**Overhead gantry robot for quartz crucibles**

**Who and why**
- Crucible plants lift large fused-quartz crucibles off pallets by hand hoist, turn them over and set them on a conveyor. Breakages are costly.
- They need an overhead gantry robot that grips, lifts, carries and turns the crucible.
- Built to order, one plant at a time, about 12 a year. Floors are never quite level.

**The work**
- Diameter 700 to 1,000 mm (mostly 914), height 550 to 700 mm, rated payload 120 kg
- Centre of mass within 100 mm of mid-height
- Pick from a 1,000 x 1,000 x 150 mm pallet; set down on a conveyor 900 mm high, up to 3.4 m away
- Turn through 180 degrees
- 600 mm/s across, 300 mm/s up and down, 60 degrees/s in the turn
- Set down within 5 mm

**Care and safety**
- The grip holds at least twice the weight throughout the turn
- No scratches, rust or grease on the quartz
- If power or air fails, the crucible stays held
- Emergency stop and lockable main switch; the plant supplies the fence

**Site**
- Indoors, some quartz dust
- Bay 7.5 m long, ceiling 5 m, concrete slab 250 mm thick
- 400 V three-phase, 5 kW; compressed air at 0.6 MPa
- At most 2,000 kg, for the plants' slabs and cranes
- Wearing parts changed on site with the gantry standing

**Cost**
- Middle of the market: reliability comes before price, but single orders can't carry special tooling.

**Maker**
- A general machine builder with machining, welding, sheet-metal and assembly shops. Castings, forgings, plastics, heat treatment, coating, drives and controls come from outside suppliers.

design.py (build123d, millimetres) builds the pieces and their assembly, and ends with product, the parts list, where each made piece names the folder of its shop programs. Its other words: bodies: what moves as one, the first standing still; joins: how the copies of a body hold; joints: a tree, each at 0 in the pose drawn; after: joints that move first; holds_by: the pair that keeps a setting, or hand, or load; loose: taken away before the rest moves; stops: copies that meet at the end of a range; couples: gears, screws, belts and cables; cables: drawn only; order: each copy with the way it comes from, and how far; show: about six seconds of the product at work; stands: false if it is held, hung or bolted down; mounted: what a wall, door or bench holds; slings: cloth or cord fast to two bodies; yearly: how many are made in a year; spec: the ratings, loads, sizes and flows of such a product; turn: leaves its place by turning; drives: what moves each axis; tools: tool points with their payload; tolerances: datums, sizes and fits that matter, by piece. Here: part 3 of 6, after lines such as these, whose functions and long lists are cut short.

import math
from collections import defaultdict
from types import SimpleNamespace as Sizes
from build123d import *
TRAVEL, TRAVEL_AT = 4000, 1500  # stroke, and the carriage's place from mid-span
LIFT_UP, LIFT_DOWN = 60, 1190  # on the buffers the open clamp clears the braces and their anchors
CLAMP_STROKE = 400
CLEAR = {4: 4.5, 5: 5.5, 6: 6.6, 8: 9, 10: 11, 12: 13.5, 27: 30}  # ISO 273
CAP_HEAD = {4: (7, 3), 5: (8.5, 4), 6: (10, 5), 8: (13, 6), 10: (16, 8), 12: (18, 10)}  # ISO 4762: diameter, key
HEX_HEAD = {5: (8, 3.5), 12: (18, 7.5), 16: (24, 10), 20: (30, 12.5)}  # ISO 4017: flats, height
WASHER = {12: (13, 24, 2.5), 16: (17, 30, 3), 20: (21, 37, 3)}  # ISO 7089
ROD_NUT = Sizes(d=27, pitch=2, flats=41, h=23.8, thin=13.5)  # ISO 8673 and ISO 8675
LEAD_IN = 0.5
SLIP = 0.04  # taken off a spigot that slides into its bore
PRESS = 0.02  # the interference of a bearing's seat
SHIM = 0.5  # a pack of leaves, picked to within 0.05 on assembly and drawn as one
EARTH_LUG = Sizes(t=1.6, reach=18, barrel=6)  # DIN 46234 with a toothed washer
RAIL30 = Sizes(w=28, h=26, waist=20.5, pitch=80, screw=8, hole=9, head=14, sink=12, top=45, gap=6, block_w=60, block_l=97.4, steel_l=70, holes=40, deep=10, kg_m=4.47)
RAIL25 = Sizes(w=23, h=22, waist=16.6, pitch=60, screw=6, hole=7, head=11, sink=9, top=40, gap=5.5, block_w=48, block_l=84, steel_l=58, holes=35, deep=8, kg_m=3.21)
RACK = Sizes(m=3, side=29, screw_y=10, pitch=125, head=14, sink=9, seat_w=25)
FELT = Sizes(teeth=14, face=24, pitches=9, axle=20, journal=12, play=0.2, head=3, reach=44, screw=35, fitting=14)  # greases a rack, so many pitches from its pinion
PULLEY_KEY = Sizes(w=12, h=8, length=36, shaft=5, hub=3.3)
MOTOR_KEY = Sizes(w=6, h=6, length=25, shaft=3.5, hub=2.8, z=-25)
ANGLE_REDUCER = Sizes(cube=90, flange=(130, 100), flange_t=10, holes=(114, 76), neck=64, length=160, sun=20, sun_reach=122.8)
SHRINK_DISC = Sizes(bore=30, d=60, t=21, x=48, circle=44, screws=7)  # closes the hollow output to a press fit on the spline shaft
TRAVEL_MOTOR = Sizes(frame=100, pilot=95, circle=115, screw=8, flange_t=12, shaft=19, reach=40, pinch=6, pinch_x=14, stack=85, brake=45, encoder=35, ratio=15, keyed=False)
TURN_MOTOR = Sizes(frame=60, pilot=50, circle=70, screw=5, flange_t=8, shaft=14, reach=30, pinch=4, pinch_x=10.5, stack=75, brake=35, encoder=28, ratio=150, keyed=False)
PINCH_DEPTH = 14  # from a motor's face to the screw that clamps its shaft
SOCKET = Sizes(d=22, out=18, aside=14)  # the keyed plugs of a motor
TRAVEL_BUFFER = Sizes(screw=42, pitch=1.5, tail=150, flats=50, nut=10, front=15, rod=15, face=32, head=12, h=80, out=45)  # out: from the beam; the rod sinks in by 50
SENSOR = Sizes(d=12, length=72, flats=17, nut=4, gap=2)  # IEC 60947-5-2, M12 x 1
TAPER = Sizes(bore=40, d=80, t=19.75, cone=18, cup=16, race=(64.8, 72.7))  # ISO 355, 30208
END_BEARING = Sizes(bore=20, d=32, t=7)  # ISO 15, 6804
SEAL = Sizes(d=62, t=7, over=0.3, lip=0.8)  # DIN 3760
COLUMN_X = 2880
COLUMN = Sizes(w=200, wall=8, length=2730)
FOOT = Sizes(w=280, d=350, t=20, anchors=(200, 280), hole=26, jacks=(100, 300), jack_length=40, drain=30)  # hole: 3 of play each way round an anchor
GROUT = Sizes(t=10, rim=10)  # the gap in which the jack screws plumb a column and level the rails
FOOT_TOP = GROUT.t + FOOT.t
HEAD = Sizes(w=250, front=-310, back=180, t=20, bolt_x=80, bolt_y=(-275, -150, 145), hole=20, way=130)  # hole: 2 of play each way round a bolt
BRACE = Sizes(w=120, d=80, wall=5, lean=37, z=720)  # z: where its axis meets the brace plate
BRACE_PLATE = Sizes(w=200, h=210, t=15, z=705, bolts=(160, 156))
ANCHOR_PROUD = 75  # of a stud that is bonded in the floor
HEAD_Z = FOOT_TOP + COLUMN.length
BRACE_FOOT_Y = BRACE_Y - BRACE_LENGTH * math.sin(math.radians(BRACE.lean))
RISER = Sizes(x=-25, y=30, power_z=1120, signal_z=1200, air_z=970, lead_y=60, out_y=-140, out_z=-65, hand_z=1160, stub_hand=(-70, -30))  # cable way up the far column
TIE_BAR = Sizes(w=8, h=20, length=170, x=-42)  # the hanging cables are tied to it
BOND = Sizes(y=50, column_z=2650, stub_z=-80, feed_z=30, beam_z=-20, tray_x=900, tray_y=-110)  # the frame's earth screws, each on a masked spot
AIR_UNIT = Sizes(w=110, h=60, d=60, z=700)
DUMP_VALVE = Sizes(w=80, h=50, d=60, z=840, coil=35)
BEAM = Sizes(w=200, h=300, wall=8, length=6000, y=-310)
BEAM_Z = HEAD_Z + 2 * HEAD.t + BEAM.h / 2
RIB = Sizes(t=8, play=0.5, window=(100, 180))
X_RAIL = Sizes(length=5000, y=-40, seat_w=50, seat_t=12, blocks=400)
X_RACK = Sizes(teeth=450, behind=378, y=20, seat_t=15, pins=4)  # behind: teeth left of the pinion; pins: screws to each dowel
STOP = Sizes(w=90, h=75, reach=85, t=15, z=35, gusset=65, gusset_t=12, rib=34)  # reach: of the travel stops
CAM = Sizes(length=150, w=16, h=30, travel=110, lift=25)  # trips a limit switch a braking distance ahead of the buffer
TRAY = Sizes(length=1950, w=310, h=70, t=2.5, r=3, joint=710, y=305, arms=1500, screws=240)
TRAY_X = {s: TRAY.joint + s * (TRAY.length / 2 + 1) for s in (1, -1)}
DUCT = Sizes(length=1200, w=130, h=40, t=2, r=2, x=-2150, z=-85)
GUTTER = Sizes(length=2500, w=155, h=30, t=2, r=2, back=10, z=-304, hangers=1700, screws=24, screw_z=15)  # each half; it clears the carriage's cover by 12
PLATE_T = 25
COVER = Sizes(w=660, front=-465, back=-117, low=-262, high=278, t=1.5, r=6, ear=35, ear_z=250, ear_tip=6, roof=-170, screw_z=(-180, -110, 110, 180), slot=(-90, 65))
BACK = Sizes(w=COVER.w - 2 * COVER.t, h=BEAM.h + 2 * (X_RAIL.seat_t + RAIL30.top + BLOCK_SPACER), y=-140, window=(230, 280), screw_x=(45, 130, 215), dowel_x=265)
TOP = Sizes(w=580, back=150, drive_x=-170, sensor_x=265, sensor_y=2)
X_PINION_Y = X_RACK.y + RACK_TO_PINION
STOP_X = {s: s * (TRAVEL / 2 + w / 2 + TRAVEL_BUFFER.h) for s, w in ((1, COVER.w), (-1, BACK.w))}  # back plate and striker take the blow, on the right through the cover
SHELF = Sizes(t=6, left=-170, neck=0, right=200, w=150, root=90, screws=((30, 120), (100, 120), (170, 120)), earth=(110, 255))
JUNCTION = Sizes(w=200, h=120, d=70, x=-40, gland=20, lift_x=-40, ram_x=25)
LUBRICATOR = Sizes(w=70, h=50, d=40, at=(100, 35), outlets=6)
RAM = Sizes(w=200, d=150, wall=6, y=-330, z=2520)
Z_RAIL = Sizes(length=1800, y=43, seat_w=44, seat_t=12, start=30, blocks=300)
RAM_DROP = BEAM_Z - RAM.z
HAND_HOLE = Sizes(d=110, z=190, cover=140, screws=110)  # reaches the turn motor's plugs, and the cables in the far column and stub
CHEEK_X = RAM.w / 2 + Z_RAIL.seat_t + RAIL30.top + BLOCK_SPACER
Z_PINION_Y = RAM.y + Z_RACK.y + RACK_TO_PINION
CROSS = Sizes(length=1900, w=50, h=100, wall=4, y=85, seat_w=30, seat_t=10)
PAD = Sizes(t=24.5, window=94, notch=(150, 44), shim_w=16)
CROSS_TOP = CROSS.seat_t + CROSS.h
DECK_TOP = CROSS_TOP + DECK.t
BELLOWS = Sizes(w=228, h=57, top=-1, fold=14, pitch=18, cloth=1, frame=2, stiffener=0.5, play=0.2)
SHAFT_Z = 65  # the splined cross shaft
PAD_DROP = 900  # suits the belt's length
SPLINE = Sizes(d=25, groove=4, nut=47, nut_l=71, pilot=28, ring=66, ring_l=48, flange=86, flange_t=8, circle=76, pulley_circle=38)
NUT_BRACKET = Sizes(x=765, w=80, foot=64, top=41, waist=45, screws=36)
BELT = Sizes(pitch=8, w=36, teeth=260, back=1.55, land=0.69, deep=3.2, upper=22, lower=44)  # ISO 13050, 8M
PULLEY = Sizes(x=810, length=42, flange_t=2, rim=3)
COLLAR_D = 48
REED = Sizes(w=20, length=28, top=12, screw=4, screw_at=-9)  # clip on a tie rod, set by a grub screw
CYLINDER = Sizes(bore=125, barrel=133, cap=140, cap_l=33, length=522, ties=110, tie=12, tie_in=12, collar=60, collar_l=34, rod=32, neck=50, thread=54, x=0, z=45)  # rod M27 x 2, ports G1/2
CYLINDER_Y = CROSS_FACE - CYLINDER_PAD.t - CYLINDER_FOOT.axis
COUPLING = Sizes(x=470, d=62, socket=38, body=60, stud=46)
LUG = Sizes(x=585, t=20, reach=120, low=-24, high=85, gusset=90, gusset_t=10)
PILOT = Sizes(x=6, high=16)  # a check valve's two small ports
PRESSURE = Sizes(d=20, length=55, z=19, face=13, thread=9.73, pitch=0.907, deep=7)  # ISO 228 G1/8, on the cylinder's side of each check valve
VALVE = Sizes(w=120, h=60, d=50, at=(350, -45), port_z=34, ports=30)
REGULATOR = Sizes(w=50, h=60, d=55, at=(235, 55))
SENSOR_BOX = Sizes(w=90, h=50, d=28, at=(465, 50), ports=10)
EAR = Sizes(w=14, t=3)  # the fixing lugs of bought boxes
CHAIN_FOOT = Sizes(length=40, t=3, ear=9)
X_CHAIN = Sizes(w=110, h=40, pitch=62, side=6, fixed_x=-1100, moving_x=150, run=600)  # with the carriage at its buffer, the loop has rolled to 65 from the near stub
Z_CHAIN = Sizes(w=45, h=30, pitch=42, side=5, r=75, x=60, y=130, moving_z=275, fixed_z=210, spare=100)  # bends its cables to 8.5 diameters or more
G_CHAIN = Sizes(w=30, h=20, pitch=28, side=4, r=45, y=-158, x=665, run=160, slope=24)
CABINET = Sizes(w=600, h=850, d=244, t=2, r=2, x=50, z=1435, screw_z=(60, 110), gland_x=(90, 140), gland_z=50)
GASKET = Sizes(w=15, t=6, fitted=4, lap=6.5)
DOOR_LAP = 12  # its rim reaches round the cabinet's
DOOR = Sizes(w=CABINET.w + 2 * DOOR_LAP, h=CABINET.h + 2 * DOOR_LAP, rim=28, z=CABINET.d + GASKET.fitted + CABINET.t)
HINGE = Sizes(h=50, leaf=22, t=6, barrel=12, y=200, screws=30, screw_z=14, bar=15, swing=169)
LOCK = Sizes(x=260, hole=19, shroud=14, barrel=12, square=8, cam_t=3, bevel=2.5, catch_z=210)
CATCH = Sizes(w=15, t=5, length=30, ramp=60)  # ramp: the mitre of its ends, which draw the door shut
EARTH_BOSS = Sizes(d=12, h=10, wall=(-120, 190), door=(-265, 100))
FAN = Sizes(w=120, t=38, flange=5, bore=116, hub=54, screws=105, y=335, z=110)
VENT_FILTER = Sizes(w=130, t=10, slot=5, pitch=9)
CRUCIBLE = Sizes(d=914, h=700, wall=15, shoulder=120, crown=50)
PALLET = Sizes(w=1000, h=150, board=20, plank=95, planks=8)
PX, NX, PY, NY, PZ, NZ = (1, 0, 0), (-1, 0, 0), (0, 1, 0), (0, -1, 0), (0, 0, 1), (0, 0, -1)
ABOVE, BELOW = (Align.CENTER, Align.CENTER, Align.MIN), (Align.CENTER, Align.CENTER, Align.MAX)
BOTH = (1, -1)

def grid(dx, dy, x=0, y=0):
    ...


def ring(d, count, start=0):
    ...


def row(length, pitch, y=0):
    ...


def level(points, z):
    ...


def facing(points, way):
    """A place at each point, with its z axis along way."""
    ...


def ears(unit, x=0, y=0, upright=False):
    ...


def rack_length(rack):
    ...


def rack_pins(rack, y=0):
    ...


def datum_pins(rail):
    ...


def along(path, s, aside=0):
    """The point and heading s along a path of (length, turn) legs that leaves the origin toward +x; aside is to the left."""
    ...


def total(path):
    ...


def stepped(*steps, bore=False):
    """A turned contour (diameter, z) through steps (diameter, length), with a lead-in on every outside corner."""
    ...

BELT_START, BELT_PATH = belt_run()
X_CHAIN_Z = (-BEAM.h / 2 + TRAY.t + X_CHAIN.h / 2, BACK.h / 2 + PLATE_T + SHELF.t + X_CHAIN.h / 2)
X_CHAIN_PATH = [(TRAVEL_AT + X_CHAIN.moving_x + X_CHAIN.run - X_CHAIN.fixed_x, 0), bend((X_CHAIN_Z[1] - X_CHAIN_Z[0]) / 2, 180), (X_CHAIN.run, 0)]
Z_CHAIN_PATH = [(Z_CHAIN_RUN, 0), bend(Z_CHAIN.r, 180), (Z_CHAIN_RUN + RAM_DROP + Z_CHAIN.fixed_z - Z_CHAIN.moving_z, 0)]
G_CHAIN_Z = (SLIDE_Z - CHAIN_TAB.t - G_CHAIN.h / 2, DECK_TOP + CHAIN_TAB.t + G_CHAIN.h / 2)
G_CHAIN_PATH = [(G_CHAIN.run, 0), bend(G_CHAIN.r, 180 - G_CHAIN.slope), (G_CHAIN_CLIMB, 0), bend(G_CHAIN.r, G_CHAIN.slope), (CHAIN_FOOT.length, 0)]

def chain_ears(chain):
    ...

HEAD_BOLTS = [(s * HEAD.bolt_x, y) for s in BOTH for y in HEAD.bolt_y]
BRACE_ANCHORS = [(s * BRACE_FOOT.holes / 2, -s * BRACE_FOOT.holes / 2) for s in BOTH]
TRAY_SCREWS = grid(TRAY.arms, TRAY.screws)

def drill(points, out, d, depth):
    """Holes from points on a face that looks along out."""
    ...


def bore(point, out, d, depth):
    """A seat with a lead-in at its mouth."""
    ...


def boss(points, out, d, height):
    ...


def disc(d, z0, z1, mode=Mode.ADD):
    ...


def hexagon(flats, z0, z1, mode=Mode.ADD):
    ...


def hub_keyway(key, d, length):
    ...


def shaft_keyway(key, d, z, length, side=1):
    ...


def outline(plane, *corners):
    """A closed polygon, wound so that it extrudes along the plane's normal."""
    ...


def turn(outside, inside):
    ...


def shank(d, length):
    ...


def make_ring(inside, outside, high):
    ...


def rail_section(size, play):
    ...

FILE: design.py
def make_felt_axle():
    """The felt pinion's outer face lies on z = 0."""
    with BuildPart() as axle:
        disc(FELT.axle, -FELT.play - FELT.head, -FELT.play)
        disc(FELT.journal, -FELT.play, FELT.reach)
        disc(FELT.axle, FELT.face + FELT.play, FELT.reach)
        drill([(0, 0, FELT.reach)], PZ, 8, 14)
        drill([(0, 0, FELT.reach)], PZ, 3, FELT.reach - FELT.face / 2 + 2)
        drill([(FELT.journal / 2, 0, FELT.face / 2)], PX, 2, FELT.journal)
    return axle.part


def make_grease_screw():
    with BuildPart() as screw:
        shank(8, FELT.screw)
        hexagon(13, 0, 6)
        disc(10, 6, FELT.fitting)
        disc(3, -FELT.screw, FELT.fitting, Mode.SUBTRACT)
    return screw.part


def make_ball_ring(size, outer):
    middle = size.bore + (size.d - size.bore) / 3
    return make_ring(middle + 0.05, size.d, size.t) if outer else make_ring(size.bore, middle, size.t)


def make_taper_cup():
    with BuildPart() as cup:
        turn(stepped((TAPER.d, TAPER.cup)), [(TAPER.race[0], 0), (TAPER.race[1], TAPER.cup)])
    return cup.part


def make_taper_cone():
    """The inner ring with the envelope of its rollers."""
    start, flare = TAPER.t - TAPER.cone, (TAPER.race[1] - TAPER.race[0]) / TAPER.cup
    with BuildPart() as cone:
        turn([(COLLAR_D, start), (COLLAR_D, 3), (TAPER.race[0] + 3 * flare - 0.06, 3), (TAPER.race[1] - 0.06, TAPER.cup), (56, TAPER.cup + 1), (56, TAPER.t)],
             [(TAPER.bore, start), (TAPER.bore, TAPER.t - 1.5), (TAPER.bore + 3, TAPER.t)])
    return cone.part


def make_shaft_seal():
    with BuildPart() as seal:
        turn([(SEAL.d + SEAL.over, 0), (SEAL.d + SEAL.over, SEAL.t), (SEAL.d - 4, SEAL.t), (SEAL.d - 4, 2), (TAPER.bore + 6, 2), (TAPER.bore + 6, SEAL.t - 1)],
             [(TAPER.bore + 3, 0), (TAPER.bore - SEAL.lip, SEAL.t - 3), (TAPER.bore - SEAL.lip, SEAL.t - 2), (TAPER.bore + 2, SEAL.t - 1)])
    return seal.part


def make_end_seal():
    with BuildPart() as cover:
        disc(SEAL.d + SEAL.over, 0, SEAL.t)
        disc(SEAL.d - 4, 0, SEAL.t - 2, Mode.SUBTRACT)
    return cover.part


def spline_section(play, z):
    with BuildSketch(Plane.XY.offset(z)) as section:
        Circle(SPLINE.d / 2 + play)
        with Locations(*ring(SPLINE.d, 4, 45)):
            Circle(SPLINE.groove / 2 - play, mode=Mode.SUBTRACT)
    return section.sketch


def make_spline_shaft():
    end = CROSS.length / 2
    with BuildPart() as shaft:
        extrude(spline_section(0, -end), CROSS.length)
        disc(END_BEARING.bore + PRESS / 2, -end - END_BEARING.t, end + END_BEARING.t)
        chamfer(shaft.edges().group_by(Axis.Z)[0] + shaft.edges().group_by(Axis.Z)[-1], LEAD_IN)
    return shaft.part


def make_spline_nut():
    with BuildPart() as nut:
        disc(SPLINE.nut, -SPLINE.nut_l, 0)
        disc(SPLINE.nut + 9, -40, -18)
        disc(SPLINE.pilot - SLIP, 0, 3)
        extrude(spline_section(0.03, -SPLINE.nut_l), SPLINE.nut_l + 3, mode=Mode.SUBTRACT)
        drill(level(ring(SPLINE.pulley_circle, 6), 0), PZ, 5, 10)
    return nut.part


def make_spline_ring():
    face = NUT_BRACKET.x - PULLEY.x
    start = face - SPLINE.flange_t
    with BuildPart() as case:
        disc(SPLINE.flange, start, face)
        disc(SPLINE.ring - SLIP, face, start + SPLINE.ring_l)
        disc(SPLINE.nut + 0.5, start, 0, Mode.SUBTRACT)
        disc(SPLINE.nut + 9.08, -40.04, -17.96, Mode.SUBTRACT)
        drill(level(ring(SPLINE.circle, 4, 45), start), NZ, CLEAR[5], SPLINE.flange_t)
    return case.part


def belt_point(s, outward):
    return tuple((BELT_START * Pos(*along(BELT_PATH, s, -outward)[:2])).position)[:2]


def make_belt():
    pitch = total(BELT_PATH) / BELT.teeth
    tooth = [(-2.5, 0), (-1.3, BELT.deep), (1.3, BELT.deep), (2.5, 0)]
    with BuildPart() as belt:
        with BuildSketch():
            with BuildLine():
                for k, (length, swing) in enumerate(BELT_PATH):
                    a, b, c = (belt_point(total(BELT_PATH[:k]) + length * f, BELT.back) for f in (0, 0.5, 1))
                    ThreePointArc(a, b, c) if swing else Line(a, c)
            make_face()
            Polygon(*[belt_point((k + 0.5) * pitch + u, -BELT.land - deep) for k in range(BELT.teeth) for u, deep in tooth], align=None, mode=Mode.SUBTRACT)
        extrude(amount=BELT.w / 2, both=True)
    return belt.part


def pulley_body(teeth, leg, centre_y):
    """A flanged pulley whose grooves take the teeth of that leg of the belt."""
    r, pitch = teeth * BELT.pitch / math.tau - BELT.land - 0.05, total(BELT_PATH) / BELT.teeth
    x, y = belt_point(((total(BELT_PATH[:leg]) + BELT_PATH[leg][0] / 2) // pitch + 0.5) * pitch, 0)
    with BuildSketch() as section:
        Circle(r)
        with PolarLocations(r, teeth, math.degrees(math.atan2(y - centre_y, x))):
            Polygon((0.3, 2.8), (-BELT.deep - 0.2, 1.4), (-BELT.deep - 0.2, -1.4), (0.3, -2.8), align=None, mode=Mode.SUBTRACT)
    extrude(section.sketch, PULLEY.length)
    for z in (0, PULLEY.length - PULLEY.flange_t):
        disc(2 * (r + PULLEY.rim), z, z + PULLEY.flange_t)


def make_upper_pulley():
    with BuildPart() as pulley:
        pulley_body(BELT.upper, 3, PAD_DROP)
        bore((0, 0, 0), NZ, SPLINE.pilot, PULLEY.length)
        drill(level(ring(SPLINE.pulley_circle, 6), 0), NZ, CLEAR[5], PULLEY.length)
    return pulley.part


def make_lower_pulley():
    with BuildPart() as pulley:
        pulley_body(BELT.lower, 5, 0)
        bore((0, 0, 0), NZ, TAPER.bore, PULLEY.length)
        hub_keyway(PULLEY_KEY, TAPER.bore, PULLEY.length)
    return pulley.part


# ================================================================ bought: reducers and servo motors (mounting face on z = 0, output toward -z; the angle reducer's case has its output along x at z = 0)
def motor_adapter(motor, start, face):
    with BuildSketch(Plane.XY.offset(start)) as square:
        RectangleRounded(motor.frame, motor.frame, motor.frame / 10)
    extrude(square.sketch, face - start)
    disc(2.4 * motor.shaft, face - motor.reach - 8, face, Mode.SUBTRACT)
    bore((0, 0, face), PZ, motor.pilot, 4)
    drill(level(ring(motor.circle, 4, 45), face), PZ, motor.screw, 2 * motor.screw)
    drill([(motor.pinch_x, motor.frame / 2, face - PINCH_DEPTH)], PY, 2 * motor.pinch, motor.frame / 2)  # lets the key reach the pinch screw


def make_reducer_case(size):
    with BuildPart() as case:
        with BuildSketch():
            RectangleRounded(size.flange, size.flange, 10)
        extrude(amount=size.flange_t)
        disc(size.pilot - SLIP, -size.pilot_h, 0)
        disc(size.d, size.flange_t, size.length - 35)
        motor_adapter(TRAVEL_MOTOR, size.length - 35, size.length)
        disc(95, 30, 104, Mode.SUBTRACT)  # ring gear
        disc(size.neck + 0.08, -size.pilot_h, 30, Mode.SUBTRACT)
        disc(size.bearing + 0.08, 6.96 - size.pilot_h, 24.04, Mode.SUBTRACT)  # output bearings
        drill(level(ring(size.circle, 4, 45), 0), NZ, CLEAR[size.screw], size.flange_t)
    return case.part


def make_reducer_output(size):
    with BuildPart() as carrier:
        disc(size.shaft, -size.reach, -size.shoulder)
        chamfer(carrier.edges().group_by(Axis.Z)[0], LEAD_IN)
        disc(size.neck, -size.shoulder, 32)
        disc(size.bearing, 7 - size.pilot_h, 24)  # output bearings
        disc(88, 32, 58)  # planet carrier
        boss(level(ring(56, 3), 58), PZ, 38, 40)  # planets
        shaft_keyway(size.key, size.shaft, -(size.reach + size.shoulder) / 2, size.key.length)
        drill([(0, 0, -size.reach)], NZ, 10, 22)
    return carrier.part


def make_reducer_input(motor, reducer):
    """The sun shaft, with the hub that clamps the motor's shaft; from the motor's face."""
    with BuildPart() as shaft:
        disc(2.2 * motor.shaft, -motor.reach - 4, -8)
        disc(reducer.sun, -reducer.sun_reach, -motor.reach - 4)
        bore((0, 0, -8), PZ, motor.shaft, motor.reach - 7)
        Box(2 * motor.shaft, 1.5, motor.reach, align=(Align.MIN, Align.CENTER, Align.MAX), mode=Mode.SUBTRACT)
        if motor.keyed:
            Box(motor.shaft / 2 + MOTOR_KEY.hub, MOTOR_KEY.w, motor.reach, align=(Align.MAX, Align.CENTER, Align.MAX), mode=Mode.SUBTRACT)
        for y, d in ((motor.pinch, CAP_HEAD[motor.pinch][0] + 0.5), (0, CLEAR[motor.pinch]), (-motor.shaft, motor.pinch)):
            drill([(motor.pinch_x, motor.shaft, -PINCH_DEPTH)], PY, d, motor.shaft - y)
    return shaft.part


def make_angle_reducer_case():
    half, seat_z = ANGLE_REDUCER.cube / 2, CROSS_TOP + PAD.t + SHIM - SHAFT_Z
    with BuildPart() as case:
        with BuildSketch(Plane.XY.offset(-half)):
            RectangleRounded(ANGLE_REDUCER.cube, ANGLE_REDUCER.cube, 8)
        extrude(amount=half + seat_z)
        with BuildSketch(Plane.XY.offset(seat_z)):
            RectangleRounded(*ANGLE_REDUCER.flange, 8)
        extrude(amount=ANGLE_REDUCER.flange_t)
        disc(ANGLE_REDUCER.neck, seat_z, ANGLE_REDUCER.length - 20)
        motor_adapter(TURN_MOTOR, ANGLE_REDUCER.length - 20, ANGLE_REDUCER.length)
        disc(20.08, 0, ANGLE_REDUCER.length, Mode.SUBTRACT)
        Cylinder(20.04, ANGLE_REDUCER.cube, rotation=(0, 90, 0), mode=Mode.SUBTRACT)
        Cylinder(38, 30.08, rotation=(0, 90, 0), mode=Mode.SUBTRACT)  # room for the crown wheel
        drill(level(grid(*ANGLE_REDUCER.holes), seat_z), NZ, CLEAR[6], ANGLE_REDUCER.flange_t)
    return case.part


def make_angle_reducer_output():
    """The shaft slides through; the end is drawn as the shrink disc closes it."""
    half, tip = ANGLE_REDUCER.cube / 2 + 2, SHRINK_DISC.x + SHRINK_DISC.t + 1
    with BuildPart() as sleeve:
        disc(40, -half, half)
        disc(74, -15, 15)  # crown wheel
        disc(SHRINK_DISC.bore, half, tip)
        bore((0, 0, tip), PZ, SPLINE.d - PRESS, tip)
        bore((0, 0, -half), NZ, SPLINE.d + SLIP / 2, 2 * half)
    return sleeve.part


def make_shrink_disc():
    flats, head = HEX_HEAD[5]
    with BuildPart() as clamp:
        disc(SHRINK_DISC.d, 0, SHRINK_DISC.t)
        disc(SHRINK_DISC.bore, 0, SHRINK_DISC.t, Mode.SUBTRACT)
        with BuildSketch(Plane.XY.offset(SHRINK_DISC.t)):
            with PolarLocations(SHRINK_DISC.circle / 2, SHRINK_DISC.screws):
                RegularPolygon(flats / 2, 6, major_radius=False)
        extrude(amount=head)
    return clamp.part


def motor_shell(motor, z0, z1):
    with BuildSketch(Plane.XY.offset(z0)) as section:
        RegularPolygon(motor.frame / 2, 8, major_radius=False, rotation=22.5)
    extrude(section.sketch, z1 - z0)


def socket_at(motor, encoder):
    return motor.frame / 2 + SOCKET.out, SOCKET.aside if encoder else -SOCKET.aside, motor.stack + encoder * motor.brake + 2


def motor_plug(motor, encoder):
    x, y, z = socket_at(motor, encoder)
    boss([(x, y, z)], PZ, SOCKET.d, SOCKET.d + 2)
    boss([(x, y, z + SOCKET.d / 2 + 2)], NX, SOCKET.d - 6, SOCKET.out + motor.frame / 6)


def make_stator(motor):
    with BuildPart() as case:
        with BuildSketch():
            RectangleRounded(motor.frame, motor.frame, motor.frame / 12)
        extrude(amount=motor.flange_t)
        disc(motor.pilot - SLIP, -3, 0)
        motor_shell(motor, motor.flange_t, motor.stack)
        disc(motor.frame / 2 + 1, motor.flange_t + 3.96, motor.stack - 11.96, Mode.SUBTRACT)
        disc(motor.shaft + 0.08, -3, motor.stack, Mode.SUBTRACT)
        drill(level(ring(motor.circle, 4, 45), 0), NZ, CLEAR[motor.screw], motor.flange_t)
    return case.part


def make_rotor(motor):
    tail = motor.stack + motor.brake
    with BuildPart() as rotor:
        disc(motor.shaft, -motor.reach, tail + 10)
        disc(motor.frame / 2, motor.flange_t + 4, motor.stack - 12)  # magnets
        disc(0.6 * motor.frame, motor.stack + 8, motor.stack + 14)  # brake disc
        disc(0.4 * motor.frame, tail + 8, tail + 10)  # code disc
        if motor.keyed:
            shaft_keyway(MOTOR_KEY, motor.shaft, MOTOR_KEY.z, MOTOR_KEY.length, side=-1)
    return rotor.part


def make_brake(motor):
    with BuildPart() as brake:
        motor_shell(motor, motor.stack, motor.stack + motor.brake)
        motor_plug(motor, False)
        disc(0.6 * motor.frame + 2, motor.stack, motor.stack + 14.3, Mode.SUBTRACT)
        disc(motor.shaft + 2, motor.stack, motor.stack + motor.brake, Mode.SUBTRACT)
    return brake.part


def make_encoder(motor):
    start = motor.stack + motor.brake
    with BuildPart() as cap:
        disc(0.9 * motor.frame, start, start + motor.encoder)
        fillet(cap.edges().group_by(Axis.Z)[-1], 4)
        motor_plug(motor, True)
        disc(0.5 * motor.frame, start, start + 12, Mode.SUBTRACT)
    return cap.part


# ================================================================ bought: air (the cylinder's front face on z = 0, its ports toward +y)
def make_cylinder_cap(front):
    with BuildPart() as cap:
        with BuildSketch():
            RectangleRounded(CYLINDER.cap, CYLINDER.cap, 12)
        extrude(amount=-CYLINDER.cap_l)
        drill(level(grid(CYLINDER.ties, CYLINDER.ties), 0), PZ, CYLINDER.tie, CYLINDER.cap_l)
        drill([(0, CYLINDER.cap / 2, -CYLINDER.cap_l / 2)], PY, 20.96, 12)  # ISO 228 G1/2
        drill([(0, CYLINDER.cap / 2, -CYLINDER.cap_l / 2)], PY, 10, CYLINDER.cap / 2)
        disc(CYLINDER.rod + 10, -CYLINDER.cap_l, -10, Mode.SUBTRACT)  # cushion
        if front:
            disc(CYLINDER.collar, 0, CYLINDER.collar_l)
            disc(CYLINDER.rod + 0.1, -CYLINDER.cap_l, CYLINDER.collar_l, Mode.SUBTRACT)
    return cap.part


def make_cylinder_barrel():
    return make_ring(CYLINDER.bore, CYLINDER.barrel, CYLINDER.length - 2 * CYLINDER.cap_l)


def make_tie_rod():
    with BuildPart() as rod:
        disc(CYLINDER.tie, -CYLINDER.tie_in, CYLINDER.length - 2 * CYLINDER.cap_l + CYLINDER.tie_in)
    return rod.part


def make_piston_rod():
    shoulder = CYLINDER.neck + CLAMP_STROKE
    with BuildPart() as rod:
        disc(CYLINDER.bore - 0.1, CYLINDER.cap_l + CLAMP_STROKE - CYLINDER.length, -CYLINDER.cap_l)
        disc(CYLINDER.rod, -CYLINDER.cap_l, shoulder)
        disc(ROD_NUT.d, shoulder, shoulder + CYLINDER.thread)
    return rod.part


def make_reed_switch():
    with BuildPart() as switch:
        with Locations((REED.top - REED.w / 2, REED.top - REED.w / 2)):
            Box(REED.w, REED.w, REED.length)
        Cylinder(CYLINDER.tie / 2, REED.length, mode=Mode.SUBTRACT)
        with Locations((-CYLINDER.ties / 2, -CYLINDER.ties / 2)):
            Cylinder(CYLINDER.barrel / 2, REED.length, mode=Mode.SUBTRACT)
        drill([(0, REED.top, REED.screw_at)], PY, REED.screw, REED.top)
    return switch.part


def make_floating_joint():
    shoulder = LUG.x - COUPLING.x
    with BuildPart() as joint:
        disc(COUPLING.d, COUPLING.socket, COUPLING.socket + COUPLING.body)
        chamfer(joint.edges().filter_by(GeomType.CIRCLE), 5)
        hexagon(ROD_NUT.flats, 0, shoulder)
        disc(ROD_NUT.d, shoulder, shoulder + COUPLING.stud)
        drill([(0, 0, 0)], NZ, ROD_NUT.d, COUPLING.socket)
    return joint.part


def make_check_valve():
    rise = DECK_TOP + VALVE.port_z - CYLINDER.z - CYLINDER.cap / 2
    with BuildPart() as valve:
        disc(20.96, -10, 0)  # ISO 228 G1/2
        hexagon(24, 0, 8)
        disc(22, 8, rise + 10)
        boss([(0, 0, rise)], PX, 17, 26)
        boss([(s * PILOT.x, 0, rise + 10) for s in BOTH], PZ, 8, PILOT.high - 10)  # a tap on its own line, and its pilot port
        boss([(0, 0, PRESSURE.z)], NX, 16, PRESSURE.face)
        disc(8, -10, rise + 4, Mode.SUBTRACT)
        drill([(-PRESSURE.face, 0, PRESSURE.z)], NX, PRESSURE.thread, PRESSURE.deep + 1)
        drill([(-PRESSURE.face, 0, PRESSURE.z)], NX, 3, PRESSURE.face)
        drill([(26, 0, rise)], PX, 7, 26)
    return valve.part


def make_pressure_sensor():
    with BuildPart() as sensor:
        disc(PRESSURE.thread, -PRESSURE.deep, 0)
        hexagon(17, 0, 8)
        disc(PRESSURE.d, 8, PRESSURE.length)
    return sensor.part


def lugged_box(unit, upright=False):
    with BuildSketch() as body:
        RectangleRounded(unit.w, unit.h, 3)
    extrude(body.sketch, unit.d)
    with Locations(*ears(unit, upright=upright)):
        Box(EAR.w, EAR.w, EAR.t, align=ABOVE)
    drill(level(ears(unit, upright=upright), EAR.t), PZ, CLEAR[5], EAR.t)


def make_clamp_valve():
    with BuildPart() as valve:
        lugged_box(VALVE)
        with Locations((0, 0, VALVE.d)):
            Box(VALVE.w / 2, 35, 35, align=ABOVE)  # spool
            with GridLocations(VALVE.w / 2 + 30, 1, 2, 1):
                Box(30, 28, 42, align=ABOVE)  # coils
        boss([(s * VALVE.ports / 2, -VALVE.h / 2, VALVE.port_z) for s in BOTH], NY, 18, 12)
        boss([(s * VALVE.ports, VALVE.h / 2, VALVE.port_z) for s in BOTH], PY, 16, 30)  # exhaust silencers
    return valve.part


def make_regulator():
    with BuildPart() as regulator:
        lugged_box(REGULATOR)
        turn([(42, REGULATOR.d), (30, REGULATOR.d + 12), (30, REGULATOR.d + 30)], [])  # knob
        boss([(REGULATOR.w / 2, 0, VALVE.port_z)], PX, 36, 2)  # gauge
    return regulator.part


def make_air_unit():
    with BuildPart() as unit:
        lugged_box(AIR_UNIT)
        boss([(0, -AIR_UNIT.h / 2, AIR_UNIT.d / 2)], NY, 44, 95)  # filter bowl
        boss([(0, AIR_UNIT.h / 2, AIR_UNIT.d / 2)], PY, 36, 55)  # regulator knob
        disc(40, AIR_UNIT.d, AIR_UNIT.d + 8)  # gauge
    return unit.part


def make_dump_valve():
    with BuildPart() as valve:
        lugged_box(DUMP_VALVE)
        boss([(0, DUMP_VALVE.h / 2, DUMP_VALVE.d / 2)], PY, 30, DUMP_VALVE.coil)
        boss([(0, 0, DUMP_VALVE.d)], PZ, 24, 45)  # exhaust silencer
    return valve.part


def make_lubricator():
    with BuildPart() as pump:
        lugged_box(LUBRICATOR)
        disc(LUBRICATOR.h - 4, LUBRICATOR.d, 3 * LUBRICATOR.d)  # grease cartridge
    return pump.part


# ================================================================ bought: bellows and cable chains
def make_bellows(length, stretch=0):
    """Every second fold holds a PVC stiffener, whose two hooks ride in the grooves of the clamp's rails."""
    folds = round((length + stretch - 2 * BELLOWS.frame) / BELLOWS.pitch)
    step = (length - 2 * BELLOWS.frame) / (2 * folds)
    depth = math.sqrt(BELLOWS.fold**2 - step**2)

    def section(x, inset, wall):
        y, z = BELLOWS.w / 2 - inset, inset - BELLOWS.h
        half = [(y, z), (y, 0), (y - wall, 0), (y - wall, z + wall)]
        return outline(Plane.YZ.offset(x), *half, *[(-a, b) for a, b in half[::-1]])

    with BuildPart() as stiffener:
        extrude(section(0, BELLOWS.cloth / 2, BELLOWS.fold - BELLOWS.cloth), BELLOWS.stiffener / 2, both=True)
        with GridLocations(1, CROSS.y + BELLOWS.w / 2 - BELLOWS.fold / 2, 1, 2):
            Box(BELLOWS.stiffener, BELLOWS.w / 2 - BELLOWS.fold / 2 - CROSS.y, RAIL25.h + 6, align=BELOW)
        for s in BOTH:
            extrude(Pos(0, s * CROSS.y, -BELLOWS.top) * Rot(180, 0, 0) * rail_section(RAIL25, BELLOWS.play), BELLOWS.stiffener, both=True, mode=Mode.SUBTRACT)
    with BuildPart() as bellows:
        loft([section(BELLOWS.frame + k * step, k % 2 * depth, BELLOWS.cloth) for k in range(2 * folds + 1)], ruled=True)
        for x in (0, length - BELLOWS.frame):
            extrude(section(x, 0, BELLOWS.fold), BELLOWS.frame)
        with Locations(*[(BELLOWS.frame + 2 * k * step, 0) for k in range(2, folds, 2)]):
            add(stiffener.part)
    return bellows.part


def chain_feet(loop):
    """The middle of each end bracket's fixing face; y points from it into the chain."""
    ends = (CHAIN_FOOT.length / 2, total(loop.path) - CHAIN_FOOT.length / 2)
    spots = [along(loop.path, s, side * loop.chain.h / 2) for s, side in zip(ends, loop.sides)]
    return [Pos(x, y) * Rot(0, 0, heading + 180 * (side > 0)) for (x, y, heading), side in zip(spots, loop.sides)]


def chain_foot(chain, foot):
    with Locations(foot):
        Box(CHAIN_FOOT.length, CHAIN_FOOT.t, chain.w + 4 * CHAIN_FOOT.ear - 4, align=(Align.CENTER, Align.MIN, Align.CENTER))
        with Locations(*[(0, 0, s * (chain.w - chain.side) / 2) for s in BOTH]):
            Box(CHAIN_FOOT.length, chain.h, chain.side, align=(Align.CENTER, Align.MIN, Align.CENTER))
        drill([(0, 0, z) for z in chain_ears(chain)], NY, CLEAR[5], CHAIN_FOOT.t)


def make_chain_end(chain):
    with BuildPart() as bracket:
        chain_foot(chain, Location())
    return bracket.part


def make_chain(loop):
    """The loop of a chain, with the end bracket that carries it."""
    chain, path, half = loop.chain, loop.path, loop.chain.h / 2
    start, end = (CHAIN_FOOT.length + loop.gap, total(path) - CHAIN_FOOT.length) if loop.held else (CHAIN_FOOT.length, total(path) - CHAIN_FOOT.length - loop.gap)
    links = round((end - start) / chain.pitch)
    pins = [start + k * (end - start) / links for k in range(links + 1)]
    edge = [(start, half), *[(s + u, h) for s in pins[1:-1] for u, h in ((-2, half), (0, 0.55 * half), (2, half))], (end, half)]
    chords = [(along(path, a), along(path, b)) for a, b in zip(pins, pins[1:])]
    with BuildPart() as body:
        with BuildSketch(Plane.XY.offset(-chain.w / 2), Plane.XY.offset(chain.w / 2 - chain.side)):
            Polygon(*[along(path, s, -h)[:2] for s, h in edge], *[along(path, s, h)[:2] for s, h in edge[::-1]], align=None)
            with Locations(*[along(path, s)[:2] for s in pins[1:-1]]):
                Circle(chain.h / 8, mode=Mode.SUBTRACT)
        extrude(amount=chain.side)
        with BuildSketch():
            with Locations(*[Pos((a[0] + b[0]) / 2, (a[1] + b[1]) / 2) * Rot(0, 0, math.degrees(math.atan2(b[1] - a[1], b[0] - a[0]))) for a, b in chords]):
                with GridLocations(1, chain.h - 3, 1, 2):
                    Rectangle(0.45 * chain.pitch, 2)  # crossbars
        extrude(amount=chain.w / 2 - 1, both=True)
        chain_foot(chain, chain_feet(loop)[loop.held])
    return body.part


# ================================================================ bought: electrics
def make_sensor(collar=False):
    """Its sensing face lies on z = 0."""
    with BuildPart() as sensor:
        disc(SENSOR.d, 0, SENSOR.length)
        if collar:
            hexagon(SENSOR.flats, 2, 2 + SENSOR.nut)
    return sensor.part


def make_junction_box():
    z = X_CHAIN.h / 2
    with BuildPart() as box:
        lugged_box(JUNCTION)
        boss([(JUNCTION.w / 2, s * RISER.y, z) for s in BOTH], PX, 34, JUNCTION.gland)
        boss([(x - JUNCTION.x, -JUNCTION.h / 2, z) for x in (TOP.drive_x + socket_at(TRAVEL_MOTOR, False)[0], JUNCTION.ram_x)], NY, 34, JUNCTION.gland)
        boss([(JUNCTION.lift_x - JUNCTION.x + s * SOCKET.aside, -JUNCTION.h / 2, z) for s in BOTH], NY, 20, JUNCTION.gland)
    return box.part


def make_sensor_box():
    with BuildPart() as box:
        lugged_box(SENSOR_BOX)
    return box.part


def make_panel_unit(unit):
    with BuildPart() as case:
        lugged_box(unit, upright=True)
        with Locations((0, 0, unit.d)):
            with GridLocations(1, unit.h - 12, 1, 2):
                Box(unit.w - 8, 9, 6, align=ABOVE)  # plug-in terminals
        drill([(x, s * (unit.h - 12) / 2, unit.d + 6) for x, _ in row(unit.w + 12, 12) for s in BOTH], PZ, 4, 4)
        if unit.h > 100:
            with Locations((0, 0, unit.d)):
                with GridLocations(1, 10, 1, 7):
                    Box(unit.w - 16, 4, 4, mode=Mode.SUBTRACT)  # vents
    return case.part


def make_stop_button():
    with BuildPart() as button:
        turn([(22, -47), (22, 0), (29.5, 0), (29.5, 11), (20, 11), (20, 20), (40, 20), (40, 33), (28, 39)], [])
    return button.part


def make_start_button():
    with BuildPart() as button:
        turn([(22, -47), (22, 0), (29.5, 0), (29.5, 11), (22, 11), (22, 12)], [])
    return button.part


def make_fan():
    with BuildPart() as fan:
        with BuildSketch(Plane.XY, Plane.XY.offset(FAN.t - FAN.flange)):
            RectangleRounded(FAN.w, FAN.w, 6)
        extrude(amount=FAN.flange)
        disc(FAN.w - 0.5, 0, FAN.t)
        disc(FAN.bore, 0, FAN.t, Mode.SUBTRACT)
        disc(FAN.hub, 2, FAN.t)
        with Locations((0, 0, FAN.t)), PolarLocations(0, 2, 45, 180):
            Box(FAN.bore + 2, 5, 4, align=BELOW)  # struts
        with Locations((0, 0, FAN.t / 2 - 2)), PolarLocations((FAN.hub + FAN.bore) / 4 - 3, 5):
            Box((FAN.bore - FAN.hub) / 2, 30, 1.5, rotation=(40, 0, 0))  # blades
        drill(level(grid(FAN.screws, FAN.screws), 0), NZ, CLEAR[4], FAN.t)
    return fan.part


def make_vent_filter():
    with BuildPart() as grille:
        with BuildSketch():
            RectangleRounded(VENT_FILTER.w, VENT_FILTER.w, 6)
            for y, _ in row(FAN.bore + 10, VENT_FILTER.pitch):
                with Locations((0, y)):
                    Rectangle(round(2 * math.sqrt((FAN.bore / 2 - 2) ** 2 - y**2)), VENT_FILTER.slot, mode=Mode.SUBTRACT)
        extrude(amount=VENT_FILTER.t)
        drill(level(grid(FAN.screws, FAN.screws), 0), NZ, CLEAR[4], VENT_FILTER.t)
    return grille.part


def make_isolator_knob():
    with BuildPart() as knob:
        Box(60, 60, 6, align=ABOVE)
        disc(44, 6, 16)
        Box(50, 12, 32, align=ABOVE)
        disc(22, -14, 0)
    return knob.part


def make_contact_block(side, depth):
    """The part of a panel switch that screws on behind the wall."""
    with BuildPart() as block:
        Box(side, side, depth, align=BELOW)
        disc(22, 4 - depth, 0, Mode.SUBTRACT)
    return block.part


def make_gland():
    with BuildPart() as gland:
        disc(25, -10, 0)
        hexagon(30, 0, 6)
        turn([(29, 6), (29, 24), (22, 30)], [])
        disc(14, -10, 30, Mode.SUBTRACT)
    return gland.part


def make_earth_lug():
    with BuildPart() as lug:
        with BuildSketch():
            with Locations((0, 4)):
                SlotOverall(18, 10, rotation=90)
        extrude(amount=EARTH_LUG.t)
        boss([(0, EARTH_LUG.reach, EARTH_LUG.barrel / 2 + 0.5)], NY, EARTH_LUG.barrel, 10)
        disc(CLEAR[5], 0, EARTH_LUG.t, Mode.SUBTRACT)
    return lug.part

def make_door_seal():
    """Drawn at its free thickness; the cabinet's rim sinks a third of the way in."""
    w, h = CABINET.w + 2 * GASKET.lap, CABINET.h + 2 * GASKET.lap
    with BuildPart() as seal:
        Box(w, h, GASKET.t, align=BELOW)
        Box(w - 2 * GASKET.w, h - 2 * GASKET.w, GASKET.t, align=BELOW, mode=Mode.SUBTRACT)
    return seal.part


def make_hinge_leaf(side):
    """The door's leaf (1) has the middle knuckle, the cabinet's (-1) the outer two and the pin."""
    axis, third, t = HINGE.barrel / 2 + 1, HINGE.h / 3, HINGE.t + DOOR_LAP * (side < 0)
    with BuildPart() as leaf:
        with Locations((side * (HINGE.leaf + axis) / 2, 0, HINGE.t)):
            Box(HINGE.leaf - axis, HINGE.h, t, align=BELOW)
        for y in [0] if side > 0 else [third, -third]:
            boss([(0, y - third / 2 + 0.1, axis)], PY, HINGE.barrel, third - 0.2)
            with Locations((side * axis / 2, y)):
                Box(axis, third - 0.2, HINGE.t, align=ABOVE)
        if side > 0:
            drill([(0, third, axis)], PY, 4.1, 2 * third)
        else:
            boss([(0, -third, axis)], PY, 4, 2 * third)
        drill([(side * HINGE.screw_z, s * HINGE.screws / 2, HINGE.t) for s in BOTH], PZ, 4 if side > 0 else CLEAR[4], t)
    return leaf.part


def make_lock():
    tail = LOCK.catch_z - DOOR.z
    with BuildPart() as lock:
        disc(26, 0, LOCK.shroud)
        disc(LOCK.hole - 1, 4, LOCK.shroud, Mode.SUBTRACT)
        disc(LOCK.hole, tail, 0)
        disc(LOCK.barrel + 0.1, tail, 4, Mode.SUBTRACT)
    return lock.part


def make_lock_barrel():
    top = DOOR.z - LOCK.catch_z + 4
    with BuildPart() as barrel:
        Box(LOCK.square, LOCK.square, LOCK.cam_t - 0.2, align=BELOW)
        disc(LOCK.barrel, 0, top)
        disc(LOCK.barrel + 4, top, top + 2)
        disc(5, top, top + 9)  # DIN 43668 double bit, sunk in the shroud: only its key turns it
        with Locations((0, 0, top)):
            Box(LOCK.barrel, 2, 8, align=ABOVE)
        drill([(0, 0, -LOCK.cam_t)], NZ, 5, 15)
    return barrel.part


def make_lock_cam():
    with BuildPart() as cam:
        with BuildSketch(Plane.XY.offset(-LOCK.bevel)) as tongue:
            with Locations((11, 0)):
                SlotOverall(42, 20)
        extrude(tongue.sketch, LOCK.bevel - LOCK.cam_t)
        extrude(tongue.sketch, LOCK.bevel, taper=CATCH.ramp)
        disc(16, -LOCK.cam_t, 0)
        Box(LOCK.square, LOCK.square, LOCK.cam_t, align=BELOW, mode=Mode.SUBTRACT)
    return cam.part


# ================================================================ the work
def crucible_body(inset):
    r, top = CRUCIBLE.d / 2 - inset, CRUCIBLE.h - inset
    with BuildSketch(Plane.XZ) as half:
        with BuildLine():
            Polyline((0, top), (0, 0), (r, 0), (r, top - CRUCIBLE.crown))
            TangentArc((0, top), (r, top - CRUCIBLE.crown), tangent=(1, 0))
        make_face()
        fillet(half.vertices().group_by(Axis.X)[-1].sort_by(Axis.Y)[-1], CRUCIBLE.shoulder - inset)
    return half.sketch


def make_crucible():
    with BuildPart() as crucible:
        revolve(crucible_body(0), Axis.Z)
        revolve(crucible_body(CRUCIBLE.wall), Axis.Z, mode=Mode.SUBTRACT)
    return crucible.part


def make_pallet():
    span = PALLET.w - PALLET.plank
    with BuildPart() as pallet:
        with GridLocations(span / 2, span / 2, 3, 3):
            Box(PALLET.plank, PALLET.plank, PALLET.h - 2 * PALLET.board, align=ABOVE)
        for z, count, across in ((0, 3, 0), (PALLET.h - 2 * PALLET.board, 3, 90), (PALLET.h - PALLET.board, PALLET.planks, 0)):
            with Locations(Pos(0, 0, z) * Rot(0, 0, across)), GridLocations(span / (count - 1), 1, count, 1):
                Box(PALLET.plank, PALLET.w, PALLET.board, align=ABOVE)
    return pallet.part


# ================================================================ where the copies stand
AT = defaultdict(list)


def place(piece, frames, spots=(Location(),)):
    """Stands a copy of the piece at each spot of each frame, and gives their names."""
    frames = frames if isinstance(frames, list) else [frames]
    first = len(AT[piece])
    AT[piece] += [frame * (spot if isinstance(spot, Location) else Pos(*spot)) for frame in frames for spot in spots]
    return [f"{piece}-{k + 1}" for k in range(first, len(AT[piece]))]


def axes(origin, x, z):
    return Plane(origin, x_dir=x, z_dir=z).location


def where(copy):
    piece, _, number = copy.rpartition("-")
    return AT[piece][int(number) - 1]


def toward(frame, way=PZ):
    return [round(v, 6) for v in (frame * Pos(*way)).position - frame.position]


def put(copies, way=None, travel=80):
    return {"put": copies, "from": list(way), "travel": travel} if way else {"put": copies}


def screw_in(copies, travel=70):
    """Steps that bring fasteners in along their own axes."""
    ways = defaultdict(list)
    for copy in copies:
        ways[tuple(toward(where(copy)))].append(copy)
    return [put(batch, way, travel) for way, batch in ways.items()]


def aside(name, steps, way, travel):
    """A group that is built on the bench and then brought in."""
    return [{"group": name, "steps": steps}, put(["@" + name], way, travel)]


JOINS = []


def join(how, copies, bases):
    """Joins each copy to the one base, or to its own."""
    JOINS.extend([copy, bases[k * len(bases) // len(copies)], how] for k, copy in enumerate(copies))


def rail_screws(piece, frames, size, length):
    return place(piece, frames, level(row(length, size.pitch), size.h - size.sink))


def rack_screws(frame, size):
    return place("Cap screw M8x30", frame, level(row(rack_length(size), RACK.pitch, RACK.screw_y), RACK.side - RACK.sink))


def fit_datum(frame, rail, seat):
    pins = place("Datum pin", frame, level(datum_pins(rail), -rail.seat_t))
    join("press", pins, [seat])
    return screw_in(pins)


def fit_rack(piece, frame, size, seat):
    """The rack is clocked to the master rail and set to its backlash within the play of its screws; then it is reamed with its seat and pinned."""
    pins = place("Dowel", frame, level(rack_pins(size, RACK.screw_y), 1 - Z_RAIL.seat_t))
    join("press", pins, [seat])
    return [*screw_in(place(piece, frame)), *screw_in(rack_screws(frame, size)), *screw_in(pins)]


def lug_at(frame, at, out, way):
    """An earth lug on a face that looks along out; its wire leaves along way."""
    return frame * axes(at, Vector(way).cross(Vector(out)), out)


NEAR, FAR = Pos(COLUMN_X, 0, 0), Pos(-COLUMN_X, 0, 0)
ON_BEAM = Pos(0, BEAM.y, BEAM_Z)
ON_CARRIAGE = ON_BEAM * Pos(TRAVEL_AT, 0, 0)
ON_RAM = ON_CARRIAGE * Pos(0, RAM.y, -RAM_DROP)
ON_CROSS = ON_RAM * Pos(0, 0, -PAD.t - CROSS_TOP)
ON_CABINET = FAR * axes((CABINET.x, (COLUMN.w + CABINET.w) / 2, CABINET.z), NY, NX)
WALL_EARTH = ON_CABINET * axes((CABINET.t + EARTH_BOSS.h - CABINET.w / 2, *EARTH_BOSS.wall), NZ, PX)
DOOR_EARTH = ON_CABINET * axes((*EARTH_BOSS.door, DOOR.z - CABINET.t - EARTH_BOSS.h), PX, NZ)
FRAME_EARTH = lug_at(FAR, (BEAM.w / 2, RISER.out_y - RISER.y, BEAM_Z + BOND.feed_z), PX, NZ)
HEAD_EARTHS = [[lug_at(on, (-COLUMN.w / 2, BOND.y, z), NX, way) for z, way in ((BEAM_Z + BOND.stub_z, NZ), (BOND.column_z, PZ))] for on in (NEAR, FAR)]
TRAY_EARTHS = [[lug_at(on, (0, BEAM.w / 2, BOND.beam_z), PY, PZ), lug_at(on, (0, TRAY.y + BOND.tray_y, TRAY.t - BEAM.h / 2), PZ, (s, 0, 0))]
               for s in BOTH for on in [ON_BEAM * Pos(TRAY_X[s] - s * BOND.tray_x, 0, 0)]]
CARRIAGE_EARTH = lug_at(ON_CARRIAGE, (*SHELF.earth, BACK.h / 2 + PLATE_T + SHELF.t), PZ, NX)
ON_PALLET = Pos(TRAVEL_AT, BEAM.y + RAM.y, 0)  # centred under the clamp
ON_CYLINDER = ON_CROSS * axes((CYLINDER.x, CYLINDER_Y, CYLINDER.z), PY, PX)
ON_SHAFT = ON_CROSS * axes((0, 0, SHAFT_Z), PY, PX)
TRAVEL_DRIVE = ON_CARRIAGE * Pos(TOP.drive_x, X_PINION_Y, BACK.h / 2 + PLATE_T)
LIFT_DRIVE = ON_CARRIAGE * axes((-CHEEK_X - PLATE_T, Z_PINION_Y, 0), NZ, NX)
TURN_DRIVE = ON_CROSS * axes((0, 0, SHAFT_Z + ANGLE_REDUCER.length), PY, PZ)
HAND = {1: "right", -1: "left"}
X_LOOP = Sizes(chain=X_CHAIN, path=X_CHAIN_PATH, bodies=("frame", "carriage"), sides=(-1, 1), held=0, gap=TRAVEL / 2 - TRAVEL_AT + 1,
               on=axes((X_CHAIN.fixed_x, 0, BEAM_Z + X_CHAIN_Z[0]), PX, NY))
Z_LOOP = Sizes(chain=Z_CHAIN, path=Z_CHAIN_PATH, bodies=("carriage", "ram"), sides=(-1, -1), held=0, gap=LIFT_UP + 1,
               on=ON_CARRIAGE * axes((Z_CHAIN.x + 2 * Z_CHAIN.r, RAM.y + Z_CHAIN.y, Z_CHAIN.fixed_z), PZ, NY))
G_LOOPS = {s: Sizes(chain=G_CHAIN, path=G_CHAIN_PATH, bodies=(f"{HAND[s]} arm", "ram"), sides=(1, 1), held=1, gap=1,
                    on=ON_CROSS * axes((s * G_CHAIN.x, G_CHAIN.y, G_CHAIN_Z[0]), (s, 0, 0), (0, -s, 0))) for s in BOTH}
BODIES = defaultdict(list, frame=[])
IDLERS = []  # the rollers that turn freely: body, carrier and axis


def moves(body, *lists):
    for copies in lists:
        BODIES[body] += copies


def copies_in(steps):
    return [copy for step in steps for copy in (copies_in(step["steps"]) if "group" in step else step["put"]) if copy[0] != "@"]


def rest_moves(body, steps):
    """Gives the body all copies of these steps that no other body has."""
    taken = {copy for copies in BODIES.values() for copy in copies}
    moves(body, [copy for copy in copies_in(steps) if copy not in taken])
    return steps


def anchored(frame, points):
    # Each stud goes on 170 into the concrete, where resin holds it; only what stands above the floor is drawn
    stack = (("Anchor stud", ANCHOR_PROUD), ("Washer M20", FOOT_TOP), ("Nut M20", FOOT_TOP + WASHER[20][2]))
    return [put(place(piece, frame, [(*at, z)]), PZ, ANCHOR_PROUD) for at in points for piece, z in stack]


def fix_to_floor():
    """With the beam bolted on and still slung from the crane, the jack screws plumb the columns and level the rails.
    Only then are the anchors drilled through the feet and bonded; their nuts get their full torque when the grout has set."""
    feet, shoes = [NEAR, FAR], [on * Pos(0, BRACE_FOOT_Y, 0) for on in (NEAR, FAR)]
    return [*anchored(feet, grid(*FOOT.anchors)), *anchored(shoes, BRACE_ANCHORS), {"put": place("Column grout", feet) + place("Brace grout", shoes), "in_place": "poured"}]


def stop_bracket(frame, base):
    """A plate that faces along the frame's z and stands along its y, backed by two gussets with the buffer's body between them."""
    plate, rib = place("Travel stop", frame), place("Stop gusset", frame, [axes((k * STOP.rib, 0, -STOP.t), PY, NZ) for k in BOTH])
    join("weld", plate + rib, base)
    join("weld", rib, plate)
    return [put(plate, toward(frame, PY)), put(rib, toward(frame, PY))]


def fit_earth(frame, sheet=0):
    """sheet: the thickness under the lug, if that is too thin to tap and takes a nut."""
    nut = place("Lock nut M5", frame, facing([(0, 0, -sheet)], NZ)) if sheet else []
    return [*screw_in(place("Earth lug", frame), 30), *screw_in(place(f"Button screw M5x{12 if sheet else 8}", frame, [(0, 0, EARTH_LUG.t)]), 30), *screw_in(nut, 20)]


def close_riser():
    """The cables are drawn up the far column between its two hand holes, tied to the bar and laid into the split grommets."""
    holes = [FAR * axes((-COLUMN.w / 2, y, z), PY, NX) for y, z in ((0, RISER.hand_z), (RISER.stub_hand[0], BEAM_Z + RISER.stub_hand[1]))]
    return [put(place("Riser cover", holes), NX), put(place("Button screw M5x8", holes, level(grid(HAND_HOLE.screws, HAND_HOLE.screws), COVER.t)), NX)]


def bond_frame():
    return [*fit_earth([FRAME_EARTH, *HEAD_EARTHS[0], *HEAD_EARTHS[1], *[beam for beam, _ in TRAY_EARTHS]]), *fit_earth([tray for _, tray in TRAY_EARTHS], TRAY.t)]


def fit_chain(name, loop, sheet=0):
    """sheet: the thickness under its first end, if that is too thin to tap and takes nuts."""
    feet = [loop.on * foot for foot in chain_feet(loop)]
    chain, end = place(name, loop.on), place(f"{name} end", feet[1 - loop.held])
    screws = [place(f"Button screw M5x{length}", foot, facing([(0, CHAIN_FOOT.t, z) for z in chain_ears(loop.chain)], PY)) for foot, length in zip(feet, (12 if sheet else 8, 8))]
    nuts = place("Lock nut M5", feet[0], facing([(0, -sheet, z) for z in chain_ears(loop.chain)], NY)) if sheet else []
    for k, body in enumerate(loop.bodies):
        moves(body, chain if k == loop.held else end, screws[k])
    return [{"put": chain + end, "in_place": "threaded"}, *screw_in(screws[0], 20), *screw_in(screws[1], 20), *screw_in(nuts, 20)]


def fit_column(piece, frame):
    """All welds of the frame are MAG fillets."""
    tube, foot = place(piece, frame, [(0, 0, FOOT_TOP)]), place("Foot plate", frame, [(0, 0, GROUT.t)])
    ribs = place("Foot gusset", frame, [Rot(0, 0, 90 * k) * Pos(COLUMN.w / 2, 0, FOOT_TOP) for k in range(4)])
    head = place("Head plate", frame, [(0, 0, HEAD_Z)])
    knee = place("Head gusset", frame, [axes((0, -COLUMN.w / 2, HEAD_Z), NY, NZ)])
    on_pad = frame * axes((0, -COLUMN.w / 2, BRACE_PLATE.z), PX, NY)
    pad, plate = place("Brace pad", on_pad), place("Brace plate", on_pad, [(0, 0, BRACE_PLATE.t)])
    on_shoe = frame * Pos(0, BRACE_FOOT_Y, 0)
    shoe, brace = place("Brace foot", on_shoe, [(0, 0, GROUT.t)]), place("Brace", on_shoe, [Pos(0, 0, FOOT_TOP) * Rot(-BRACE.lean, 0, 0)])
    washers = place("Washer M12", on_pad, level(grid(*BRACE_PLATE.bolts), 2 * BRACE_PLATE.t))
    bolts = place("Hex bolt M12x30", on_pad, level(grid(*BRACE_PLATE.bolts), 2 * BRACE_PLATE.t + WASHER[12][2]))
    join("weld", foot + ribs + head + knee + pad, tube)
    join("weld", ribs, foot)
    join("weld", knee, head)
    join("weld", plate + shoe, brace)
    return [*aside(piece.lower(), [put(foot), put(tube, PZ), put(ribs, PZ), put(head, PZ), put(knee, NY), put(pad, NY)], PZ, 100),
            put(place("Hex bolt M16x40", frame, level(grid(*FOOT.jacks), FOOT.jack_length)), PZ),
            *aside(piece.lower() + " brace", [put(shoe), put(brace, PZ), put(plate, PY)], NY, 100),
            put(washers, NY, 20), put(bolts, NY, 40)]


def fit_beam():
    beam = place("Beam", ON_BEAM)
    ends = [ON_BEAM * axes((0, 0, 0), (0, s, 0), (s, 0, 0)) for s in BOTH]
    inner_ribs, outer_ribs = (place("Beam rib", ends, [(0, -RIB.play, x)]) for x in (COLUMN_X - BEAM.w / 2, COLUMN_X + BEAM.w / 2 - RIB.t))
    caps = place("Beam cap", ends, [(0, 0, BEAM.length / 2)])
    stubs = place("Near stub", NEAR, [(0, 0, BEAM_Z)]) + place("Far stub", FAR, [(0, 0, BEAM_Z)])
    stub_caps = place("Beam cap", [NEAR, FAR], [axes((0, COLUMN.w / 2, BEAM_Z), NX, PY)])
    plates = place("Stub plate", [NEAR, FAR], [(0, 0, HEAD_Z + HEAD.t)])
    on_rails = [ON_BEAM * axes((0, X_RAIL.y, s * (BEAM.h / 2 + X_RAIL.seat_t)), PX, (0, 0, s)) for s in BOTH]
    on_rack = ON_BEAM * Pos(TRAVEL_AT + TOP.drive_x + (X_RACK.teeth / 2 - X_RACK.behind) * math.pi * RACK.m, X_RACK.y, BEAM.h / 2 + X_RACK.seat_t)
    seats = place("Beam rail seat", on_rails) + place("Beam rack seat", on_rack, [(0, RACK.screw_y, 0)])
    cams = place("Limit cam", ON_BEAM, [(s * (TRAVEL / 2 + TOP.sensor_x - CAM.travel + CAM.length / 2), TOP.sensor_y, BEAM.h / 2) for s in BOTH])
    on_stops = [ON_BEAM * axes((STOP_X[s], -BEAM.w / 2, STOP.z), (0, 0, -s), (-s, 0, 0)) for s in BOTH]
    on_trays = [ON_BEAM * Pos(TRAY_X[s], TRAY.y, -BEAM.h / 2) for s in BOTH]
    arms = place("Tray arm", on_trays, [(s * TRAY.arms / 2, 0, 0) for s in BOTH])
    hangers = place("Gutter hanger", ON_BEAM, [((s * GUTTER.length + k * GUTTER.hangers) / 2, GUTTER.back, -BEAM.h / 2) for s in BOTH for k in BOTH])
    duct = place("Cable duct", ON_BEAM, [(DUCT.x, (BEAM.w + DUCT.w) / 2, DUCT.z)])
    join("weld", inner_ribs + outer_ribs + caps + stubs + plates + seats + cams + arms + hangers + duct, beam)
    join("weld", stub_caps, stubs)
    join("weld", plates, stubs)
    grommets = place("Large grommet", FAR * Pos(0, 0, BEAM_Z), facing([(BEAM.w / 2, RISER.out_y + s * RISER.y, RISER.out_z) for s in BOTH], PX))
    join("snap", grommets, stubs[1:])
    bar = place("Tie bar", FAR, [(TIE_BAR.x, 0, BEAM_Z - BEAM.h / 2 + BEAM.wall)])
    join("weld", bar, stubs[1:])
    weldment = [put(beam), *screw_in(inner_ribs, 260), *screw_in(outer_ribs), *screw_in(caps), put(stubs, PY), put(bar, PY, 200), put(stub_caps, PY), put(plates, NZ),
                *screw_in(seats), put(cams, PZ), put(arms + hangers, NZ), put(duct, PY), *stop_bracket(on_stops[0], beam), *stop_bracket(on_stops[1], beam)]
    return [*aside("beam", [*aside("beam weldment", weldment, None, 0), *screw_in(grommets), *fit_datum(on_rails[0], X_RAIL, seats[0]),
                            *screw_in(place("Travel rail", on_rails)), *screw_in(rail_screws("Cap screw M8x25", on_rails, RAIL30, X_RAIL.length)),
                            *fit_rack("Travel rack", on_rack, X_RACK, seats[2]),
                            *screw_in(place("Travel buffer", on_stops, [(0, TRAVEL_BUFFER.out, 0)]), TRAVEL_BUFFER.tail + 10)], PZ, 100),
            *[put(place(piece, [NEAR, FAR], facing([(x, y, z) for x, y in HEAD_BOLTS if s * y > 0], NZ)), NZ)
              for s in BOTH for piece, z in (("Washer M16", HEAD_Z), ("Hex bolt M16x40", HEAD_Z - WASHER[16][2]))],
            put(place("Near tray", on_trays[0]) + place("Far tray", on_trays[1]), PZ), put(place("Button screw M8x12", on_trays, level(TRAY_SCREWS, TRAY.t)), PZ)]


def fit_motor(axis, motor, frame, sun):
    parts = [copy for part in ("stator", "brake", "encoder", "rotor") for copy in place(f"{axis} motor {part}", frame)]
    pinch = place(f"Cap screw M{motor.pinch}x{2 * motor.pinch + 4}", where(sun[0]), facing([(motor.pinch_x, motor.pinch, -PINCH_DEPTH)], PY))
    key = place("Motor key", frame * Rot(0, 0, 180), [(motor.shaft / 2 - MOTOR_KEY.shaft, 0, MOTOR_KEY.z)]) if motor.keyed else []
    moves(f"{axis.lower()} rotor", parts[-1:], sun, pinch, key)
    join("clamp", sun, parts[-1:])
    screws = place("Cap screw M8x25" if motor.screw == 8 else "Cap screw M5x16", frame, level(ring(motor.circle, 4, 45), motor.flange_t))
    steps = aside(f"{axis.lower()} motor", [put(parts), put(key, toward(frame, NX))], toward(frame), 80) if key else [put(parts, toward(frame))]
    return [*steps, *[put([screw], toward(frame), 40) for screw in screws], *screw_in(pinch)]
